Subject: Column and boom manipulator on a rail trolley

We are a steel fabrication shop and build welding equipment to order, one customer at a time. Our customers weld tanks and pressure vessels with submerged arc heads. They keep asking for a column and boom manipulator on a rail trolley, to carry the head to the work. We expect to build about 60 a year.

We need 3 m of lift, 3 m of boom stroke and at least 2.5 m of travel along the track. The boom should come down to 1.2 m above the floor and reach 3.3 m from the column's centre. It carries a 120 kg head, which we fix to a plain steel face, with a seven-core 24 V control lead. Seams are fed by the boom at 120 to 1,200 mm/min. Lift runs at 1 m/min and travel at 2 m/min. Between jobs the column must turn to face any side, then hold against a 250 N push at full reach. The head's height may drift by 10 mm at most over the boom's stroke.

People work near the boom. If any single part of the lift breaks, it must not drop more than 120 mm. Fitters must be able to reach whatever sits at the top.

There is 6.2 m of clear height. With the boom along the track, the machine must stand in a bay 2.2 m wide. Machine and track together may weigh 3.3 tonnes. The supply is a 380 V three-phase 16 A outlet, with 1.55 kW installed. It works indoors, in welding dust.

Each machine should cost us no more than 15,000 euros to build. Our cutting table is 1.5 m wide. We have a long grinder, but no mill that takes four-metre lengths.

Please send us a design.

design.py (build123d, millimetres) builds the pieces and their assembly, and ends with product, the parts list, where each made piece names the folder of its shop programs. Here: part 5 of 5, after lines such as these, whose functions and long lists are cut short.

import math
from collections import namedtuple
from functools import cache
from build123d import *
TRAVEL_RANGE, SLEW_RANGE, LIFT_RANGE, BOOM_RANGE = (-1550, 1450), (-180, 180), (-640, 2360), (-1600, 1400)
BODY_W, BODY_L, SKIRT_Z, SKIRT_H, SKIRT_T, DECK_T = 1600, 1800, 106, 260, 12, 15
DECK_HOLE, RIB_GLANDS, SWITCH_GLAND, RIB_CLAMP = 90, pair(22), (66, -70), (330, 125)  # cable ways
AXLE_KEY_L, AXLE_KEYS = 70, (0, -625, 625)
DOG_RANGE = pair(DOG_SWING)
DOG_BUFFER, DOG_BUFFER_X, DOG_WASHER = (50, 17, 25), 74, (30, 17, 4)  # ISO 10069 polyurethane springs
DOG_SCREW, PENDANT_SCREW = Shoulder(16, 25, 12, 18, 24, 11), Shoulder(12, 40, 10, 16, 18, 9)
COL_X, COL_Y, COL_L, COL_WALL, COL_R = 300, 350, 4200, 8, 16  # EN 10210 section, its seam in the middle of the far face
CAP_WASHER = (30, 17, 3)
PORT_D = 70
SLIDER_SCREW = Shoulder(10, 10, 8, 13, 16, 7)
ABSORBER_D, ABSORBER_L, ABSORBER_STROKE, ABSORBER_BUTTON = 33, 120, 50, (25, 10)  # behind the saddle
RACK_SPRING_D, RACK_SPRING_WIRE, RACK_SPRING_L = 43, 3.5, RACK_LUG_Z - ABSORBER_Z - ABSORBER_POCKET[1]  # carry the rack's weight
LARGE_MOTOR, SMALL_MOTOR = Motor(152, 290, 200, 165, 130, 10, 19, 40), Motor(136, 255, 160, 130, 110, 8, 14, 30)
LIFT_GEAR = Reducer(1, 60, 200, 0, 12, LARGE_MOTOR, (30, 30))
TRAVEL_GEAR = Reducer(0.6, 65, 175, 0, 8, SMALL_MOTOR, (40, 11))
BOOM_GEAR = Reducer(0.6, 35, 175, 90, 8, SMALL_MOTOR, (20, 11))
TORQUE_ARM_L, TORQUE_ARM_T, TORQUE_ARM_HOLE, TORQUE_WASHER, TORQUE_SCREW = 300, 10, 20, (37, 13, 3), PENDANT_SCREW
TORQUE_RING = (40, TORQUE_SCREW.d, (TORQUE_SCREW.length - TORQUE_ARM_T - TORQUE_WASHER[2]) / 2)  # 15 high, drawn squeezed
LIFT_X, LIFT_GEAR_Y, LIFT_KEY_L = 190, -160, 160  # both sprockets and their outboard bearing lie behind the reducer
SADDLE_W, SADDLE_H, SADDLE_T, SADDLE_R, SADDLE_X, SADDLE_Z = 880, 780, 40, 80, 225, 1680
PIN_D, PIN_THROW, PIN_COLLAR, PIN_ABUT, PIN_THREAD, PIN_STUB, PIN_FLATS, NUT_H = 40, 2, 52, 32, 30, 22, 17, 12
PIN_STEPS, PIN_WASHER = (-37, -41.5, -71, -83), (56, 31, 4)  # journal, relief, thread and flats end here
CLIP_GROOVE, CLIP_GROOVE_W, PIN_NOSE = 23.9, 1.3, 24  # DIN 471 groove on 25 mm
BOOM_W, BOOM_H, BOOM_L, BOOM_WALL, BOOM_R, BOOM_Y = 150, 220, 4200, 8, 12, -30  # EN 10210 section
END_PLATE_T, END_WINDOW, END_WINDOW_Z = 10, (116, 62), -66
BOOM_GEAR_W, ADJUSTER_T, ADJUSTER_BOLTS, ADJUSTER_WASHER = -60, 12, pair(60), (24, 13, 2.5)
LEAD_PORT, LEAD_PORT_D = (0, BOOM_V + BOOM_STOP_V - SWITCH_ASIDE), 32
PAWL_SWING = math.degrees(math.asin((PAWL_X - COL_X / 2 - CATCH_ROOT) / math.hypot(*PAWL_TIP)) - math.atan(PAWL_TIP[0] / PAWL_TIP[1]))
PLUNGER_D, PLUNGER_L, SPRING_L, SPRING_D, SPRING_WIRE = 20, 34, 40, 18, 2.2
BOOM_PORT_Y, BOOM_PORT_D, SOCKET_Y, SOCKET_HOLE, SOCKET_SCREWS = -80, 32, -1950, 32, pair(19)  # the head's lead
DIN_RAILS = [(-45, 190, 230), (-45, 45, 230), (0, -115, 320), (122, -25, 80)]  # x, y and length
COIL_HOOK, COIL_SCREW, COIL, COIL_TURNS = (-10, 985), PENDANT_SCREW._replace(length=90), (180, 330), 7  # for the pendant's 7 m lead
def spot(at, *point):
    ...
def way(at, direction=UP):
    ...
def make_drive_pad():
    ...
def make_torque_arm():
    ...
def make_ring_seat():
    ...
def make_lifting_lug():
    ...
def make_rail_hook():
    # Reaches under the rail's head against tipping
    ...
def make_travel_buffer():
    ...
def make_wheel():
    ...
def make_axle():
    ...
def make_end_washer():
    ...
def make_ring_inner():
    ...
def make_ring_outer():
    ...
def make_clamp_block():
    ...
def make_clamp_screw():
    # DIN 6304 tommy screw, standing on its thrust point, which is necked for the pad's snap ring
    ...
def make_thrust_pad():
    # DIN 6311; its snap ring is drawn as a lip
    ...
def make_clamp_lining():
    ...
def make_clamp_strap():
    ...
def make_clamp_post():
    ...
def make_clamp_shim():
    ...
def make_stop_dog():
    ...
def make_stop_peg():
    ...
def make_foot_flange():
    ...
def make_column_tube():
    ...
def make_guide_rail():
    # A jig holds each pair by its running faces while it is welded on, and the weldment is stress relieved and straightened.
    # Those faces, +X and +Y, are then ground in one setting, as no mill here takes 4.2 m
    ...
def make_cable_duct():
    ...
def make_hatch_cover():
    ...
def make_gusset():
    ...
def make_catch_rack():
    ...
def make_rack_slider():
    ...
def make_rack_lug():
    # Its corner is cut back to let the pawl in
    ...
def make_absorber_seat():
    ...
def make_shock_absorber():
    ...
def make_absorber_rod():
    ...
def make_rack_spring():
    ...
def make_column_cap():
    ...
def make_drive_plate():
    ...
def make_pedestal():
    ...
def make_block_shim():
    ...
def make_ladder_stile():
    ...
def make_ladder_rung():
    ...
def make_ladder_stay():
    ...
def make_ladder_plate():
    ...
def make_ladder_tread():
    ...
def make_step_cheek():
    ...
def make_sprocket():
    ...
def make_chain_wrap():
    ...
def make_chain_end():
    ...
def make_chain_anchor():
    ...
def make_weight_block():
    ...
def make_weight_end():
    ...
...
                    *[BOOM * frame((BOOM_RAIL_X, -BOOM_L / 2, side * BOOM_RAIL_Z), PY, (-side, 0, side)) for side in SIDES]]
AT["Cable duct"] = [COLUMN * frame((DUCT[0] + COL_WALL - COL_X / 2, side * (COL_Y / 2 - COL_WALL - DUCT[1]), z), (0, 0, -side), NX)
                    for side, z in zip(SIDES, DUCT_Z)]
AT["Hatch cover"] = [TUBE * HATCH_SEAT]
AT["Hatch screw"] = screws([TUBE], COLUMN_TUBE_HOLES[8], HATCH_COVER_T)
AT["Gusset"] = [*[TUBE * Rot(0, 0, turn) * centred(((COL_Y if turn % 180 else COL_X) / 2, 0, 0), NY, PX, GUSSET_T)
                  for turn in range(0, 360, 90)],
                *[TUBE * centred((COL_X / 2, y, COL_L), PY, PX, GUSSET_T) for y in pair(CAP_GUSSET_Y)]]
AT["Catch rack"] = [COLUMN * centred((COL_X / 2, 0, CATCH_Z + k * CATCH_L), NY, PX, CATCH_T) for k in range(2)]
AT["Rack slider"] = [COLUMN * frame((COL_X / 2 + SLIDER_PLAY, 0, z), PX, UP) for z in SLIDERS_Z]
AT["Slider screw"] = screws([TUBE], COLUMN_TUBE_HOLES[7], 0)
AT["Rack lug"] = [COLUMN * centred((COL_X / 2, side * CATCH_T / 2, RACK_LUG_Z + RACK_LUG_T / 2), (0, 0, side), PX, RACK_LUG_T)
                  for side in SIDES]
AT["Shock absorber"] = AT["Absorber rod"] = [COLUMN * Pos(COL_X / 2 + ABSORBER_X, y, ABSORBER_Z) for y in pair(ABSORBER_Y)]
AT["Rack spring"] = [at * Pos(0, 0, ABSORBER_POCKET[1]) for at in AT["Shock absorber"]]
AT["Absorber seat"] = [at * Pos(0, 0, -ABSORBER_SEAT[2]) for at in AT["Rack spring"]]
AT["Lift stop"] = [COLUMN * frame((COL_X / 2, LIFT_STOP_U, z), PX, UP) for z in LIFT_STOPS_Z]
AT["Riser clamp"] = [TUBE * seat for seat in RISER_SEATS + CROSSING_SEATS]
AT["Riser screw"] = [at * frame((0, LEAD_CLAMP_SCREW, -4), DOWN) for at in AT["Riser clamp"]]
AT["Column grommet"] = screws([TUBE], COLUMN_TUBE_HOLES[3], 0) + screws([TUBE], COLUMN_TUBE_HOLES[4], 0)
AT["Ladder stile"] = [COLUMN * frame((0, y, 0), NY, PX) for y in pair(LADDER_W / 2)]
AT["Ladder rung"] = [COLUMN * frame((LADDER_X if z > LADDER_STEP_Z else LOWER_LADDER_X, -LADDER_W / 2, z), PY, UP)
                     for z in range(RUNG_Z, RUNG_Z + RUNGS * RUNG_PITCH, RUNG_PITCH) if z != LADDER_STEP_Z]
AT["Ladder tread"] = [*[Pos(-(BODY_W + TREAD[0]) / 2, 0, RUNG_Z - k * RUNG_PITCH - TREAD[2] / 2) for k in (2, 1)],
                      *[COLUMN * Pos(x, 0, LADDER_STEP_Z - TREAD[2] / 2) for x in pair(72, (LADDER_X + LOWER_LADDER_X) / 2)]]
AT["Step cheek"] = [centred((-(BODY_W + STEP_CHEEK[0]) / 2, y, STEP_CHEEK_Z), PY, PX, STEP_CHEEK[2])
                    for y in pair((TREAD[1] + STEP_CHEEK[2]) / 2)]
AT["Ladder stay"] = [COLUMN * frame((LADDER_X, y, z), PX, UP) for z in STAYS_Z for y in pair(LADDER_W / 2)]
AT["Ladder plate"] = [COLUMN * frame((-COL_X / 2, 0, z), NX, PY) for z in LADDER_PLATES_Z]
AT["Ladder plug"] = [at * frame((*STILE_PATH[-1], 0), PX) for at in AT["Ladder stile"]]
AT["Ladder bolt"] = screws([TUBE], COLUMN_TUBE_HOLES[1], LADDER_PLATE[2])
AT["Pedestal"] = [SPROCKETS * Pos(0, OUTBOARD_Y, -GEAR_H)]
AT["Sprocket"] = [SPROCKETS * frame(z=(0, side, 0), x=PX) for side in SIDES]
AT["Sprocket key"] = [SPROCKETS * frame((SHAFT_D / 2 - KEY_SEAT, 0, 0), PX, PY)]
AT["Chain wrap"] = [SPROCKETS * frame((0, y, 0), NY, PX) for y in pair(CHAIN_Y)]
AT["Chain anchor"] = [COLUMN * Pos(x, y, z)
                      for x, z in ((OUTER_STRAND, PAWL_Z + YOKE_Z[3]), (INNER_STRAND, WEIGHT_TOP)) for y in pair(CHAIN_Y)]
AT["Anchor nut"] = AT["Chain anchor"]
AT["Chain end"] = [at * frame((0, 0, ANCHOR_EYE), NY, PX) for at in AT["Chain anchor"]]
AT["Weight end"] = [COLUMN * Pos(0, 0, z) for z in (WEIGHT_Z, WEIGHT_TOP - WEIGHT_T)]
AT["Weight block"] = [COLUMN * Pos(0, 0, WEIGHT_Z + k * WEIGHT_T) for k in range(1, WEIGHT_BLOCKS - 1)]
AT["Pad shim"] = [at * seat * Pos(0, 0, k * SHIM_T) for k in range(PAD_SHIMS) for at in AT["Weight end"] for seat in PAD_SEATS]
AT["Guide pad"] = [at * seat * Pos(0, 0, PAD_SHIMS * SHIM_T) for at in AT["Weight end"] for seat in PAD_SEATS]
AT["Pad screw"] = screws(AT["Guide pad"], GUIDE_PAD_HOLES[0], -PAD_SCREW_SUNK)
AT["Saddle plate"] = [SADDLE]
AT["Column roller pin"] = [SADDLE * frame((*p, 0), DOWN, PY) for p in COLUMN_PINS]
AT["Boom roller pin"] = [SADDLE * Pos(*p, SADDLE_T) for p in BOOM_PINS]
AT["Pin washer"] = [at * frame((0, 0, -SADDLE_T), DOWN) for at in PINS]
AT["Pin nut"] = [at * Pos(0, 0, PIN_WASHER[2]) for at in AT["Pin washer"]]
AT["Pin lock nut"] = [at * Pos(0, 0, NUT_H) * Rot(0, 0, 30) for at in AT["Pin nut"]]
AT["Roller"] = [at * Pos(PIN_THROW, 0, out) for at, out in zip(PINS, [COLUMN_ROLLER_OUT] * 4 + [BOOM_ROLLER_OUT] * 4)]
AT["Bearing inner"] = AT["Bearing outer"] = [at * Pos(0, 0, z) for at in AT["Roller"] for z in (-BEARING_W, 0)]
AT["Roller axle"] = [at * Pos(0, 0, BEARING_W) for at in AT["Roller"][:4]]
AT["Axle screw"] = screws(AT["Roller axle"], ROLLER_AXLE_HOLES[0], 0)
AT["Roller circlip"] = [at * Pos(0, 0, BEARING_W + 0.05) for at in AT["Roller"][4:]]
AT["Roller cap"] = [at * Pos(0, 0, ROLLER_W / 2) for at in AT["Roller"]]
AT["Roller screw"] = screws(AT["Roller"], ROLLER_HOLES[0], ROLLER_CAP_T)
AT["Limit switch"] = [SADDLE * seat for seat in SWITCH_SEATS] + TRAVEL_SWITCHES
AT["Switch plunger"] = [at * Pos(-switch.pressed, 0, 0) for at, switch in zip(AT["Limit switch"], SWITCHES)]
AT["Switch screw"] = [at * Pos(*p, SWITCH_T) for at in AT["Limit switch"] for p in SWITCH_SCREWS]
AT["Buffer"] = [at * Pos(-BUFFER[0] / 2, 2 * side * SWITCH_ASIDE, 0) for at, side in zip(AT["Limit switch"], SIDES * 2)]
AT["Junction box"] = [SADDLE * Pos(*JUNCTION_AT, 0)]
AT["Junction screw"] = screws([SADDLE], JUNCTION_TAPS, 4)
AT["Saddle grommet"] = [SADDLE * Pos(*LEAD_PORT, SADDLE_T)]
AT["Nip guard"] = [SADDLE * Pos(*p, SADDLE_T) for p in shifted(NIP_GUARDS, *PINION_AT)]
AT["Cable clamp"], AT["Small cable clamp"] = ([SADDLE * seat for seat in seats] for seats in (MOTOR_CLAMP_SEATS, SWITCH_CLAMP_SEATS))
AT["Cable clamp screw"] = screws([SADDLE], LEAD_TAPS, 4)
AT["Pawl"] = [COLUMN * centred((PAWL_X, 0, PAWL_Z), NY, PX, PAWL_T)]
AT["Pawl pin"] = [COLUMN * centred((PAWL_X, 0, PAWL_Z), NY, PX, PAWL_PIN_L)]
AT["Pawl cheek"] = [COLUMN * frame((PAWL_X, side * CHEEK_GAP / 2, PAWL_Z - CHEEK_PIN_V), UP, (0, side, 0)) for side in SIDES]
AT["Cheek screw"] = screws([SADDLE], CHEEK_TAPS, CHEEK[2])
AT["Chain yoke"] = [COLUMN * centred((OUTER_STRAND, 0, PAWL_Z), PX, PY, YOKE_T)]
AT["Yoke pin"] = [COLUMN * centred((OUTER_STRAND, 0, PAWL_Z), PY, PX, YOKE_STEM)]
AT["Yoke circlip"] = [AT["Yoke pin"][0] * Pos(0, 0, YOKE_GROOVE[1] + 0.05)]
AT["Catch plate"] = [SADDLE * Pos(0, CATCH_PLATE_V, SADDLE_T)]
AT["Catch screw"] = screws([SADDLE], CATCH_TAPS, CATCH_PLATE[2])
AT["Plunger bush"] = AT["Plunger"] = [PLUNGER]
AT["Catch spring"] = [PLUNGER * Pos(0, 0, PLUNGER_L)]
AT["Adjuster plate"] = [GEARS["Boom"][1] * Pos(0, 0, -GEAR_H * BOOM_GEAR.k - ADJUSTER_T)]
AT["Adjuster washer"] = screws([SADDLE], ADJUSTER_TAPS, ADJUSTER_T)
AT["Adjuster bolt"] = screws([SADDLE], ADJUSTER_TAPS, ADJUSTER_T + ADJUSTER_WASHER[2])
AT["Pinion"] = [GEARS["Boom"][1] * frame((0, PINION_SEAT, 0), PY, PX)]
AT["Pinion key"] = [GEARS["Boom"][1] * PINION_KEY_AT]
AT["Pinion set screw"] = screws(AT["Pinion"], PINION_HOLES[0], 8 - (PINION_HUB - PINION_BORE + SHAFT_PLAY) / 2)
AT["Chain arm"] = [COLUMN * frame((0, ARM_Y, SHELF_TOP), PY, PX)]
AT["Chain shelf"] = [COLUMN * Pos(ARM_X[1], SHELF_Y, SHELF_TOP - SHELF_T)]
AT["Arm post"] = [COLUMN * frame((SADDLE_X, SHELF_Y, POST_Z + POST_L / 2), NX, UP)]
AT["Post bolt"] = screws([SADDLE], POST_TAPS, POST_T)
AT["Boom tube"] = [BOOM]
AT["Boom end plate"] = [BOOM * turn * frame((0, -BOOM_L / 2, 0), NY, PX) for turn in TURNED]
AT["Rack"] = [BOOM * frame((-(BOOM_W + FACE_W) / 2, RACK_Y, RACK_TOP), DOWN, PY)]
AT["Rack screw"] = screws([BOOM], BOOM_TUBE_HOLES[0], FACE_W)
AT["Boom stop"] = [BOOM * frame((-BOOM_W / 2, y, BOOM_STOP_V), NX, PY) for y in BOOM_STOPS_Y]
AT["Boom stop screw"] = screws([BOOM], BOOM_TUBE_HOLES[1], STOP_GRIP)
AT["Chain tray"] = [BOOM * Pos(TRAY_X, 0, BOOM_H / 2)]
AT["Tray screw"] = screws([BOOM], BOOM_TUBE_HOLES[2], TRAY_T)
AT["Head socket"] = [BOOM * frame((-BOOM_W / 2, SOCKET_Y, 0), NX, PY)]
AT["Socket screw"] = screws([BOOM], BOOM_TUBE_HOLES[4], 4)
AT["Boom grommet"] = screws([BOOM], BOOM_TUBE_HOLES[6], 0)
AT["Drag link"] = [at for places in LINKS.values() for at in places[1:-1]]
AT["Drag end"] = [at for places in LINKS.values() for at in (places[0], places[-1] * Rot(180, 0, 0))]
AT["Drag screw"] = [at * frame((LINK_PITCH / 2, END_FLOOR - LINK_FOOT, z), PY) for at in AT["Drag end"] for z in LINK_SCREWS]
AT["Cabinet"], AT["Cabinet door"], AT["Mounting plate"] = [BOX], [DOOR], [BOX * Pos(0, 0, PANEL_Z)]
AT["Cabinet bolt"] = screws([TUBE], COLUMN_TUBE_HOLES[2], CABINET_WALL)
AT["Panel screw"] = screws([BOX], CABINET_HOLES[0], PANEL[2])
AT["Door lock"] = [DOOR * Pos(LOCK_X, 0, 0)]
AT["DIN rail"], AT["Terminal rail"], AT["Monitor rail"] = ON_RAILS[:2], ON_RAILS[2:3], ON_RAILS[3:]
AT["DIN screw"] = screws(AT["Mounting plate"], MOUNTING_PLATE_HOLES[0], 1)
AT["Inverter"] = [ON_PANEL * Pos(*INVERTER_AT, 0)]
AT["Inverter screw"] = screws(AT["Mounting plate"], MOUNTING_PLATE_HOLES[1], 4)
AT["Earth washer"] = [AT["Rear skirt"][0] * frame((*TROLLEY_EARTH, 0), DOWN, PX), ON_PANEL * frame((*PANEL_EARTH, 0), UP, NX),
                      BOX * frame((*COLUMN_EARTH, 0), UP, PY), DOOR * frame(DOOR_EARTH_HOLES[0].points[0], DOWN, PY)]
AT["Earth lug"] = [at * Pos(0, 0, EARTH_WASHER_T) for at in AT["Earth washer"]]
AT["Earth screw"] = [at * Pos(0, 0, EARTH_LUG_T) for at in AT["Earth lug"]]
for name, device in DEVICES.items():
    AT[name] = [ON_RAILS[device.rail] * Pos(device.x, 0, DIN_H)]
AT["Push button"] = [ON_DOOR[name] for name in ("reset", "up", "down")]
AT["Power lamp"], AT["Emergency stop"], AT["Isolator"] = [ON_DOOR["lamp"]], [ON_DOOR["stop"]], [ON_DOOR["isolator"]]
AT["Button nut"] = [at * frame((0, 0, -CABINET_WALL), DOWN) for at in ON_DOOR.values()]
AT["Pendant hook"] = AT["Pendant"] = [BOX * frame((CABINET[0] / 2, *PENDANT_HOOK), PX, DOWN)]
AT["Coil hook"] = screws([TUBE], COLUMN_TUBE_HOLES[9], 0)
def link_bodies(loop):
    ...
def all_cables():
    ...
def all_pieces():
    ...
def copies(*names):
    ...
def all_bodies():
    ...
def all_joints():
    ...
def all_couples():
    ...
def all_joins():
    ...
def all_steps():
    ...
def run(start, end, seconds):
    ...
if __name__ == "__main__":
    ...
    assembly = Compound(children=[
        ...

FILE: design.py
        *[at * make_drive_pad() for at in AT["Drive pad"]],  # Drive pad
        *[at * make_ring_seat() for at in AT["Ring seat"]],  # Ring seat
        *[at * make_lifting_lug() for at in AT["Lifting lug"]],  # Lifting lug
        *[at * make_rail_hook() for at in AT["Rail hook"]],  # Rail hook
        *[at * make_hex_bolt(12, 35) for at in AT["Hook bolt"]],  # Hook bolt
        *[at * make_travel_buffer() for at in AT["Travel buffer"]],  # Travel buffer
        *[at * make_cable_clamp(6) for at in AT["Rib clamp"]],  # Rib clamp
        *[at * make_cap_screw(5, 12) for at in AT["Rib clamp screw"]],  # Rib clamp screw
        *[at * make_axle() for at in AT["Axle"]],  # Axle
        *[at * make_key(AXLE_KEY_L) for at in AT["Wheel key"]],  # Wheel key
        *[at * make_key(AXLE_KEY_L) for at in AT["Drive key"]],  # Drive key
        *[at * make_wheel() for at in AT["Wheel"]],  # Wheel
        *[at * make_pillow_block() for at in AT["Pillow block"]],  # Pillow block
        *[at * make_bearing_insert() for at in AT["Bearing insert"]],  # Bearing insert
        *[at * make_hex_bolt(16, 45) for at in AT["Block bolt"]],  # Block bolt
        *[at * make_set_screw() for at in AT["Insert set screw"]],  # Insert set screw
        *[at * make_end_washer() for at in AT["End washer"]],  # End washer
        *[at * make_washer(24, 17, END_LOCK_T) for at in AT["End lock washer"]],  # End lock washer
        *[at * make_cap_screw(16, 35) for at in AT["End screw"]],  # End screw
        *[at * make_supply_inlet() for at in AT["Supply inlet"]],  # Supply inlet
        *[at * make_cap_screw(5, 16) for at in AT["Inlet screw"]],  # Inlet screw
        *[at * make_cable_gland() for at in AT["Cable gland"]],  # Cable gland
        *[at * make_grommet(DECK_HOLE, DECK_T) for at in AT["Deck grommet"]],  # Deck grommet
        *[at * make_reducer_case(TRAVEL_GEAR) for at in AT["Travel reducer"]],  # Travel reducer
        *[at * make_travel_output() for at in AT["Travel output"]],  # Travel output
        *[at * make_reducer_worm(TRAVEL_GEAR) for at in AT["Travel worm"]],  # Travel worm
        *[at * make_reducer_input(TRAVEL_GEAR) for at in AT["Travel input"]],  # Travel input
        *[at * make_motor_frame(SMALL_MOTOR) for at in AT["Travel motor"]],  # Travel motor
        *[at * make_motor_stator(SMALL_MOTOR) for at in AT["Travel stator"]],  # Travel stator
        *[at * make_motor_rotor(SMALL_MOTOR) for at in AT["Travel rotor"]],  # Travel rotor
        *[at * make_motor_brake(SMALL_MOTOR) for at in AT["Travel brake"]],  # Travel brake
        *[at * make_hex_bolt(8, 25) for at in AT["Travel flange bolt"]],  # Travel flange bolt
        *[at * make_hex_bolt(8, 25) for at in AT["Travel foot bolt"]],  # Travel foot bolt
        *[at * make_set_screw() for at in AT["Drive set screw"]],  # Drive set screw
        *[at * make_torque_arm() for at in AT["Torque arm"]],  # Torque arm
        *[at * make_washer(*TORQUE_RING) for at in AT["Torque ring"]],  # Torque ring
        *[at * make_washer(*TORQUE_WASHER) for at in AT["Torque washer"]],  # Torque washer
        *[at * make_shoulder_screw(TORQUE_SCREW) for at in AT["Torque screw"]],  # Torque screw
        *[at * make_ring_inner() for at in AT["Slewing ring inner"]],  # Slewing ring inner
        *[at * make_ring_outer() for at in AT["Slewing ring outer"]],  # Slewing ring outer
        *[at * make_cap_screw(16, 65) for at in AT["Ring screw"]],  # Ring screw
        *[at * make_hex_bolt(16, 45) for at in AT["Ring bolt"]],  # Ring bolt
        *[at * make_clamp_shim() for at in AT["Clamp shim"]],  # Clamp shim
        *[at * make_clamp_block() for at in AT["Clamp block"]],  # Clamp block
        *[at * make_hex_bolt(12, 25) for at in AT["Clamp bolt"]],  # Clamp bolt
        *[at * make_clamp_screw() for at in AT["Clamp screw"]],  # Clamp screw
        *[at * make_thrust_pad() for at in AT["Thrust pad"]],  # Thrust pad
        *[at * make_clamp_lining() for at in AT["Clamp lining"]],  # Clamp lining
        *[at * make_clamp_post() for at in AT["Clamp post"]],  # Clamp post
        *[at * make_clamp_strap() for at in AT["Clamp strap"]],  # Clamp strap
        *[at * make_hex_bolt(12, 20) for at in AT["Strap bolt"]],  # Strap bolt
        *[at * make_stop_dog() for at in AT["Stop dog"]],  # Stop dog
        *[at * make_shoulder_screw(DOG_SCREW) for at in AT["Dog screw"]],  # Dog screw
        *[at * make_washer(*DOG_WASHER) for at in AT["Dog washer"]],  # Dog washer
        *[at * make_washer(*DOG_BUFFER) for at in AT["Dog buffer"]],  # Dog buffer
        *[at * make_stop_peg() for at in AT["Stop peg"]],  # Stop peg
        *[at * make_foot_flange() for at in AT["Foot flange"]],  # Foot flange
        *[at * make_column_tube() for at in AT["Column tube"]],  # Column tube
        *[at * make_column_cap() for at in AT["Column cap"]],  # Column cap
        *[at * make_drive_plate() for at in AT["Drive plate"]],  # Drive plate
        *[at * make_washer(*CAP_WASHER) for at in AT["Cap washer"]],  # Cap washer
        *[at * make_hex_bolt(16, 40) for at in AT["Cap bolt"]],  # Cap bolt
        *[at * make_guide_rail() for at in AT["Guide rail"]],  # Guide rail
        *[at * make_gusset() for at in AT["Gusset"]],  # Gusset
        *[at * make_catch_rack() for at in AT["Catch rack"]],  # Catch rack
        *[at * make_rack_slider() for at in AT["Rack slider"]],  # Rack slider
        *[at * make_shoulder_screw(SLIDER_SCREW) for at in AT["Slider screw"]],  # Slider screw
        *[at * make_rack_lug() for at in AT["Rack lug"]],  # Rack lug
        *[at * make_absorber_seat() for at in AT["Absorber seat"]],  # Absorber seat
        *[at * make_shock_absorber() for at in AT["Shock absorber"]],  # Shock absorber
        *[at * make_absorber_rod() for at in AT["Absorber rod"]],  # Absorber rod
        *[at * make_rack_spring() for at in AT["Rack spring"]],  # Rack spring
        *[at * make_cable_duct() for at in AT["Cable duct"]],  # Cable duct
        *[at * make_hatch_cover() for at in AT["Hatch cover"]],  # Hatch cover
        *[at * make_button_screw(10) for at in AT["Hatch screw"]],  # Hatch screw
        *[at * make_lift_stop() for at in AT["Lift stop"]],  # Lift stop
        *[at * make_cable_clamp(12) for at in AT["Riser clamp"]],  # Riser clamp
        *[at * make_cap_screw(5, 12) for at in AT["Riser screw"]],  # Riser screw
        *[at * make_grommet(PORT_D, COL_WALL) for at in AT["Column grommet"]],  # Column grommet
        *[at * make_ladder_stile() for at in AT["Ladder stile"]],  # Ladder stile
        *[at * make_ladder_rung() for at in AT["Ladder rung"]],  # Ladder rung
        *[at * make_ladder_tread() for at in AT["Ladder tread"]],  # Ladder tread
        *[at * make_step_cheek() for at in AT["Step cheek"]],  # Step cheek
        *[at * make_ladder_stay() for at in AT["Ladder stay"]],  # Ladder stay
        *[at * make_ladder_plate() for at in AT["Ladder plate"]],  # Ladder plate
        *[at * make_ladder_plug() for at in AT["Ladder plug"]],  # Ladder plug
        *[at * make_hex_bolt(8, 20) for at in AT["Ladder bolt"]],  # Ladder bolt
        *[at * make_reducer_case(LIFT_GEAR) for at in AT["Lift reducer"]],  # Lift reducer
        *[at * make_lift_output() for at in AT["Lift output"]],  # Lift output
        *[at * make_reducer_worm(LIFT_GEAR) for at in AT["Lift worm"]],  # Lift worm
        *[at * make_reducer_input(LIFT_GEAR) for at in AT["Lift input"]],  # Lift input
        *[at * make_motor_frame(LARGE_MOTOR) for at in AT["Lift motor"]],  # Lift motor
        *[at * make_motor_stator(LARGE_MOTOR) for at in AT["Lift stator"]],  # Lift stator
        *[at * make_motor_rotor(LARGE_MOTOR) for at in AT["Lift rotor"]],  # Lift rotor
        *[at * make_motor_brake(LARGE_MOTOR) for at in AT["Lift brake"]],  # Lift brake
        *[at * make_hex_bolt(10, 25) for at in AT["Lift flange bolt"]],  # Lift flange bolt
        *[at * make_hex_bolt(12, 35) for at in AT["Lift foot bolt"]],  # Lift foot bolt
        *[at * make_pedestal() for at in AT["Pedestal"]],  # Pedestal
        *[at * make_block_shim() for at in AT["Block shim"]],  # Block shim
        *[at * make_sprocket() for at in AT["Sprocket"]],  # Sprocket
        *[at * make_key(LIFT_KEY_L) for at in AT["Sprocket key"]],  # Sprocket key
        *[at * make_chain_wrap() for at in AT["Chain wrap"]],  # Chain wrap
        *[at * make_chain_anchor() for at in AT["Chain anchor"]],  # Chain anchor
        *[at * make_nut(16, 24, 8) for at in AT["Anchor nut"]],  # Anchor nut
        *[at * make_chain_end() for at in AT["Chain end"]],  # Chain end
        *[at * make_weight_end() for at in AT["Weight end"]],  # Weight end
        *[at * make_weight_block() for at in AT["Weight block"]],  # Weight block
        *[at * make_pad_shim() for at in AT["Pad shim"]],  # Pad shim
        *[at * make_guide_pad() for at in AT["Guide pad"]],  # Guide pad
        *[at * make_sunk_screw(6, 25) for at in AT["Pad screw"]],  # Pad screw
        *[at * make_saddle_plate() for at in AT["Saddle plate"]],  # Saddle plate
        *[at * make_column_roller_pin() for at in AT["Column roller pin"]],  # Column roller pin
        *[at * make_boom_roller_pin() for at in AT["Boom roller pin"]],  # Boom roller pin
        *[at * make_roller_axle() for at in AT["Roller axle"]],  # Roller axle
        *[at * make_sunk_screw(10, 90) for at in AT["Axle screw"]],  # Axle screw
        *[at * make_washer(*PIN_WASHER) for at in AT["Pin washer"]],  # Pin washer
        *[at * make_nut(PIN_THREAD, 46, NUT_H) for at in AT["Pin nut"]],  # Pin nut
        *[at * make_nut(PIN_THREAD, 46, NUT_H) for at in AT["Pin lock nut"]],  # Pin lock nut
        *[at * make_roller() for at in AT["Roller"]],  # Roller
        *[at * make_bearing_inner() for at in AT["Bearing inner"]],  # Bearing inner
        *[at * make_bearing_outer() for at in AT["Bearing outer"]],  # Bearing outer
        *[at * make_circlip(CLIP_GROOVE, 3, 1.2) for at in AT["Roller circlip"]],  # Roller circlip
        *[at * make_roller_cap() for at in AT["Roller cap"]],  # Roller cap

        *[at * make_sunk_screw(6, 16) for at in AT["Roller screw"]],  # Roller screw
        *[at * make_limit_switch() for at in AT["Limit switch"]],  # Limit switch
        *[at * make_switch_plunger() for at in AT["Switch plunger"]],  # Switch plunger
        *[at * make_cap_screw(4, 25) for at in AT["Switch screw"]],  # Switch screw
        *[at * make_buffer() for at in AT["Buffer"]],  # Buffer
        *[at * make_nip_guard() for at in AT["Nip guard"]],  # Nip guard
        *[at * make_grommet(LEAD_PORT_D, SADDLE_T) for at in AT["Saddle grommet"]],  # Saddle grommet
        *[at * make_junction_box() for at in AT["Junction box"]],  # Junction box
        *[at * make_cap_screw(5, 12) for at in AT["Junction screw"]],  # Junction screw
        *[at * make_cable_clamp(12) for at in AT["Cable clamp"]],  # Cable clamp
        *[at * make_cable_clamp(6) for at in AT["Small cable clamp"]],  # Small cable clamp
        *[at * make_cap_screw(5, 12) for at in AT["Cable clamp screw"]],  # Cable clamp screw
        *[at * make_pawl() for at in AT["Pawl"]],  # Pawl
        *[at * make_pawl_pin() for at in AT["Pawl pin"]],  # Pawl pin
        *[at * make_pawl_cheek() for at in AT["Pawl cheek"]],  # Pawl cheek
        *[at * make_cap_screw(16, 80) for at in AT["Cheek screw"]],  # Cheek screw
        *[at * make_chain_yoke() for at in AT["Chain yoke"]],  # Chain yoke
        *[at * make_yoke_pin() for at in AT["Yoke pin"]],  # Yoke pin
        *[at * make_circlip(YOKE_GROOVE[0], 2.6, 1.2) for at in AT["Yoke circlip"]],  # Yoke circlip
        *[at * make_catch_plate() for at in AT["Catch plate"]],  # Catch plate
        *[at * make_sunk_screw(10, 35) for at in AT["Catch screw"]],  # Catch screw
        *[at * make_plunger_bush() for at in AT["Plunger bush"]],  # Plunger bush
        *[at * make_plunger() for at in AT["Plunger"]],  # Plunger
        *[at * make_catch_spring() for at in AT["Catch spring"]],  # Catch spring
        *[at * make_adjuster_plate() for at in AT["Adjuster plate"]],  # Adjuster plate
        *[at * make_washer(*ADJUSTER_WASHER) for at in AT["Adjuster washer"]],  # Adjuster washer
        *[at * make_hex_bolt(12, 35) for at in AT["Adjuster bolt"]],  # Adjuster bolt
        *[at * make_reducer_case(BOOM_GEAR) for at in AT["Boom reducer"]],  # Boom reducer
        *[at * make_boom_output() for at in AT["Boom output"]],  # Boom output
        *[at * make_reducer_worm(BOOM_GEAR) for at in AT["Boom worm"]],  # Boom worm
        *[at * make_reducer_input(BOOM_GEAR) for at in AT["Boom input"]],  # Boom input
        *[at * make_motor_frame(SMALL_MOTOR) for at in AT["Boom motor"]],  # Boom motor
        *[at * make_motor_stator(SMALL_MOTOR) for at in AT["Boom stator"]],  # Boom stator
        *[at * make_motor_rotor(SMALL_MOTOR) for at in AT["Boom rotor"]],  # Boom rotor
        *[at * make_motor_brake(SMALL_MOTOR) for at in AT["Boom brake"]],  # Boom brake
        *[at * make_hex_bolt(8, 25) for at in AT["Boom flange bolt"]],  # Boom flange bolt
        *[at * make_hex_bolt(8, 25) for at in AT["Boom foot bolt"]],  # Boom foot bolt
        *[at * make_pinion() for at in AT["Pinion"]],  # Pinion
        *[at * make_key(*PINION_KEY) for at in AT["Pinion key"]],  # Pinion key
        *[at * make_set_screw() for at in AT["Pinion set screw"]],  # Pinion set screw
        *[at * make_chain_arm() for at in AT["Chain arm"]],  # Chain arm
        *[at * make_chain_shelf() for at in AT["Chain shelf"]],  # Chain shelf
        *[at * make_arm_post() for at in AT["Arm post"]],  # Arm post
        *[at * make_hex_bolt(10, 30) for at in AT["Post bolt"]],  # Post bolt
        *[at * make_boom_tube() for at in AT["Boom tube"]],  # Boom tube
        *[at * make_boom_end_plate() for at in AT["Boom end plate"]],  # Boom end plate
        *[at * make_rack() for at in AT["Rack"]],  # Rack
        *[at * make_sunk_screw(8, 40) for at in AT["Rack screw"]],  # Rack screw
        *[at * make_boom_stop() for at in AT["Boom stop"]],  # Boom stop
        *[at * make_cap_screw(8, 30) for at in AT["Boom stop screw"]],  # Boom stop screw
        *[at * make_chain_tray() for at in AT["Chain tray"]],  # Chain tray
        *[at * make_button_screw(10) for at in AT["Tray screw"]],  # Tray screw
        *[at * make_head_socket() for at in AT["Head socket"]],  # Head socket
        *[at * make_cap_screw(4, 12) for at in AT["Socket screw"]],  # Socket screw
        *[at * make_grommet(BOOM_PORT_D, BOOM_WALL) for at in AT["Boom grommet"]],  # Boom grommet
        *[at * make_drag_link() for at in AT["Drag link"]],  # Drag link
        *[at * make_drag_end() for at in AT["Drag end"]],  # Drag end
        *[at * make_cap_screw(6, 20) for at in AT["Drag screw"]],  # Drag screw
        *[at * make_cabinet() for at in AT["Cabinet"]],  # Cabinet
        *[at * make_hex_bolt(8, 12) for at in AT["Cabinet bolt"]],  # Cabinet bolt
        *[at * make_mounting_plate() for at in AT["Mounting plate"]],  # Mounting plate
        *[at * make_button_screw(12) for at in AT["Panel screw"]],  # Panel screw
        *[at * make_din_rail(DIN_RAILS[0][2]) for at in AT["DIN rail"]],  # DIN rail
        *[at * make_din_rail(DIN_RAILS[2][2]) for at in AT["Terminal rail"]],  # Terminal rail
        *[at * make_din_rail(DIN_RAILS[3][2]) for at in AT["Monitor rail"]],  # Monitor rail
        *[at * make_cap_screw(5, 8) for at in AT["DIN screw"]],  # DIN screw
        *[at * make_inverter() for at in AT["Inverter"]],  # Inverter
        *[at * make_cap_screw(5, 10) for at in AT["Inverter screw"]],  # Inverter screw
        *[at * make_washer(10, 5.3, EARTH_WASHER_T) for at in AT["Earth washer"]],  # Earth washer
        *[at * make_earth_lug() for at in AT["Earth lug"]],  # Earth lug
        *[at * make_cap_screw(5, 8) for at in AT["Earth screw"]],  # Earth screw
        *[at * make_rail_device(DEVICES["Breaker"]) for at in AT["Breaker"]],  # Breaker
        *[at * make_rail_device(DEVICES["Main contactor"]) for at in AT["Main contactor"]],  # Main contactor
        *[at * make_rail_device(DEVICES["Phase relay"]) for at in AT["Phase relay"]],  # Phase relay
        *[at * make_rail_device(DEVICES["Control supply"]) for at in AT["Control supply"]],  # Control supply
        *[at * make_rail_device(DEVICES["Lift contactor"]) for at in AT["Lift contactor"]],  # Lift contactor
        *[at * make_rail_device(DEVICES["Travel contactor"]) for at in AT["Travel contactor"]],  # Travel contactor
        *[at * make_rail_device(DEVICES["Terminal strip"]) for at in AT["Terminal strip"]],  # Terminal strip
        *[at * make_rail_device(DEVICES["Control strip"]) for at in AT["Control strip"]],  # Control strip
        *[at * make_rail_device(DEVICES["Supply terminals"]) for at in AT["Supply terminals"]],  # Supply terminals
        *[at * make_rail_device(DEVICES["Earth terminals"]) for at in AT["Earth terminals"]],  # Earth terminals
        *[at * make_rail_device(DEVICES["Load monitor"]) for at in AT["Load monitor"]],  # Load monitor
        *[at * make_cabinet_door() for at in AT["Cabinet door"]],  # Cabinet door
        *[at * make_door_lock() for at in AT["Door lock"]],  # Door lock
        *[at * make_push_button() for at in AT["Push button"]],  # Push button
        *[at * make_push_button() for at in AT["Power lamp"]],  # Power lamp
        *[at * make_stop_button() for at in AT["Emergency stop"]],  # Emergency stop
        *[at * make_isolator() for at in AT["Isolator"]],  # Isolator
        *[at * make_nut(22, 27, 6) for at in AT["Button nut"]],  # Button nut
        *[at * make_shoulder_screw(PENDANT_SCREW) for at in AT["Pendant hook"]],  # Pendant hook
        *[at * make_shoulder_screw(COIL_SCREW) for at in AT["Coil hook"]],  # Coil hook
        *[at * make_pendant() for at in AT["Pendant"]],  # Pendant
    ])

    product = {
        "name": "Column and boom welding manipulator",
        "yearly": 60,
        "pieces": all_pieces(),
        "bodies": all_bodies(),
        "joins": all_joins(),
        "joints": all_joints(),
        "couples": all_couples(),
        "loops": [{"between": link_bodies(loop)[-2:], "at": tuple(places[-1].position), "axis": way(places[-1])}
                  for loop, places in LINKS.items()],
        "stops": [
            *[{"joint": "travel", "at": end, "between": [f"Travel buffer-{k + 1}", f"Track stop-{k + 1}"]}
              for k, end in enumerate(TRAVEL_RANGE)],
            *[{"joint": "lift", "at": end, "between": [f"Buffer-{k + 3}", f"Lift stop-{k + 1}"]} for k, end in enumerate(LIFT_RANGE)],
            *[{"joint": "boom", "at": end, "between": [f"Buffer-{2 - k}", f"Boom stop-{2 - k}"]} for k, end in enumerate(BOOM_RANGE)],
            # The peg pushes the dog onto either buffer, and there the slew ends at 180 degrees;
            *[{"joint": "stop dog", "at": end, "between": ["Stop dog-1", f"Dog buffer-{2 - k}"]} for k, end in enumerate(DOG_RANGE)],
            *[{"joint": "catch rack", "at": end, "between": ["Rack slider-1", "Slider screw-1"]} for end in (0, ABSORBER_STROKE)],
            {"joint": "pawl", "at": 0, "between": ["Pawl-1", "Catch plate-1"]},
            {"joint": "pawl", "at": PAWL_SWING, "between": ["Pawl-1", "Catch rack-1"]},
        ],
        "followers": [
            {"joint": "plunger", "between": ["Plunger-1", "Pawl-1"], "toward": -1},
            *[{"joint": switch.name, "between": [plunger, switch.striker], "toward": -1}
              for switch, plunger in zip(SWITCHES, copies("Switch plunger"))],
            *[{"joint": f"absorber {n}", "between": [f"Absorber rod-{n}", f"Rack lug-{n}"], "toward": -1} for n in (1, 2)],
        ],
        "springs": [{"copy": "Catch spring-1", "from": ["plunger", spot(PLUNGER, 0, 0, PLUNGER_L)],
                     "to": ["saddle", spot(PLUNGER, 0, 0, PLUNGER_L + SPRING_L)]},
                    *[{"copy": spring, "from": ["column", spot(at, 0, 0, 0)], "to": ["catch rack", spot(at, 0, 0, RACK_SPRING_L)]}
                      for spring, at in zip(copies("Rack spring"), AT["Rack spring"])]],
        # In newtons: the travel as far as its wheels grip, lift and boom as their reducers are rated (1,200 and 120 N m).
        # The slew is turned by hand.
        "drives": [
            {"joint": "travel", "by": ["Travel stator-1", "Travel rotor-1"], "rated": 2000, "peak": 3000, "speed": 33.3, "brake": True},
            {"joint": "lift", "by": ["Lift stator-1", "Lift rotor-1"], "rated": 11800, "peak": 17000, "speed": 16.7, "brake": True},
            {"joint": "boom", "by": ["Boom stator-1", "Boom rotor-1"], "rated": 4000, "peak": 6000, "speed": 20, "brake": True},
        ],
        "tools": [{"on": "Boom end plate-1", "at": spot(BOOM, 0, -BOOM_L / 2 - END_PLATE_T, 0), "payload_kg": 120}],
        "carries": [{"on": ["Boom end plate-1"], "newtons": 1180}],
        "cables": all_cables(),  # the supply rails and their loads are listed above all_cables
        "order": all_steps(),
        "show": [
            {"move": {"travel": 900, "slew clamp": 360}, "seconds": 1},
            {"move": {"slew": -45}, "seconds": 1.2},
            {"move": {"slew clamp": 0}, "seconds": 0.2},
            *run((0, 0), (21, 12), 2.1),
            *run((21, 12), (21, -14), 2.6),
        ],
        "stands": False,
        "mounted": copies("Floor rail"),  # by the clips and anchors of the shop's floor, which are not drawn
        "spec": {"grams": 2_950_000, "volts": 380, "watts": 1550},  # the mass is an estimate: 2,730 kg without a head, and 220 kg of rails
    }
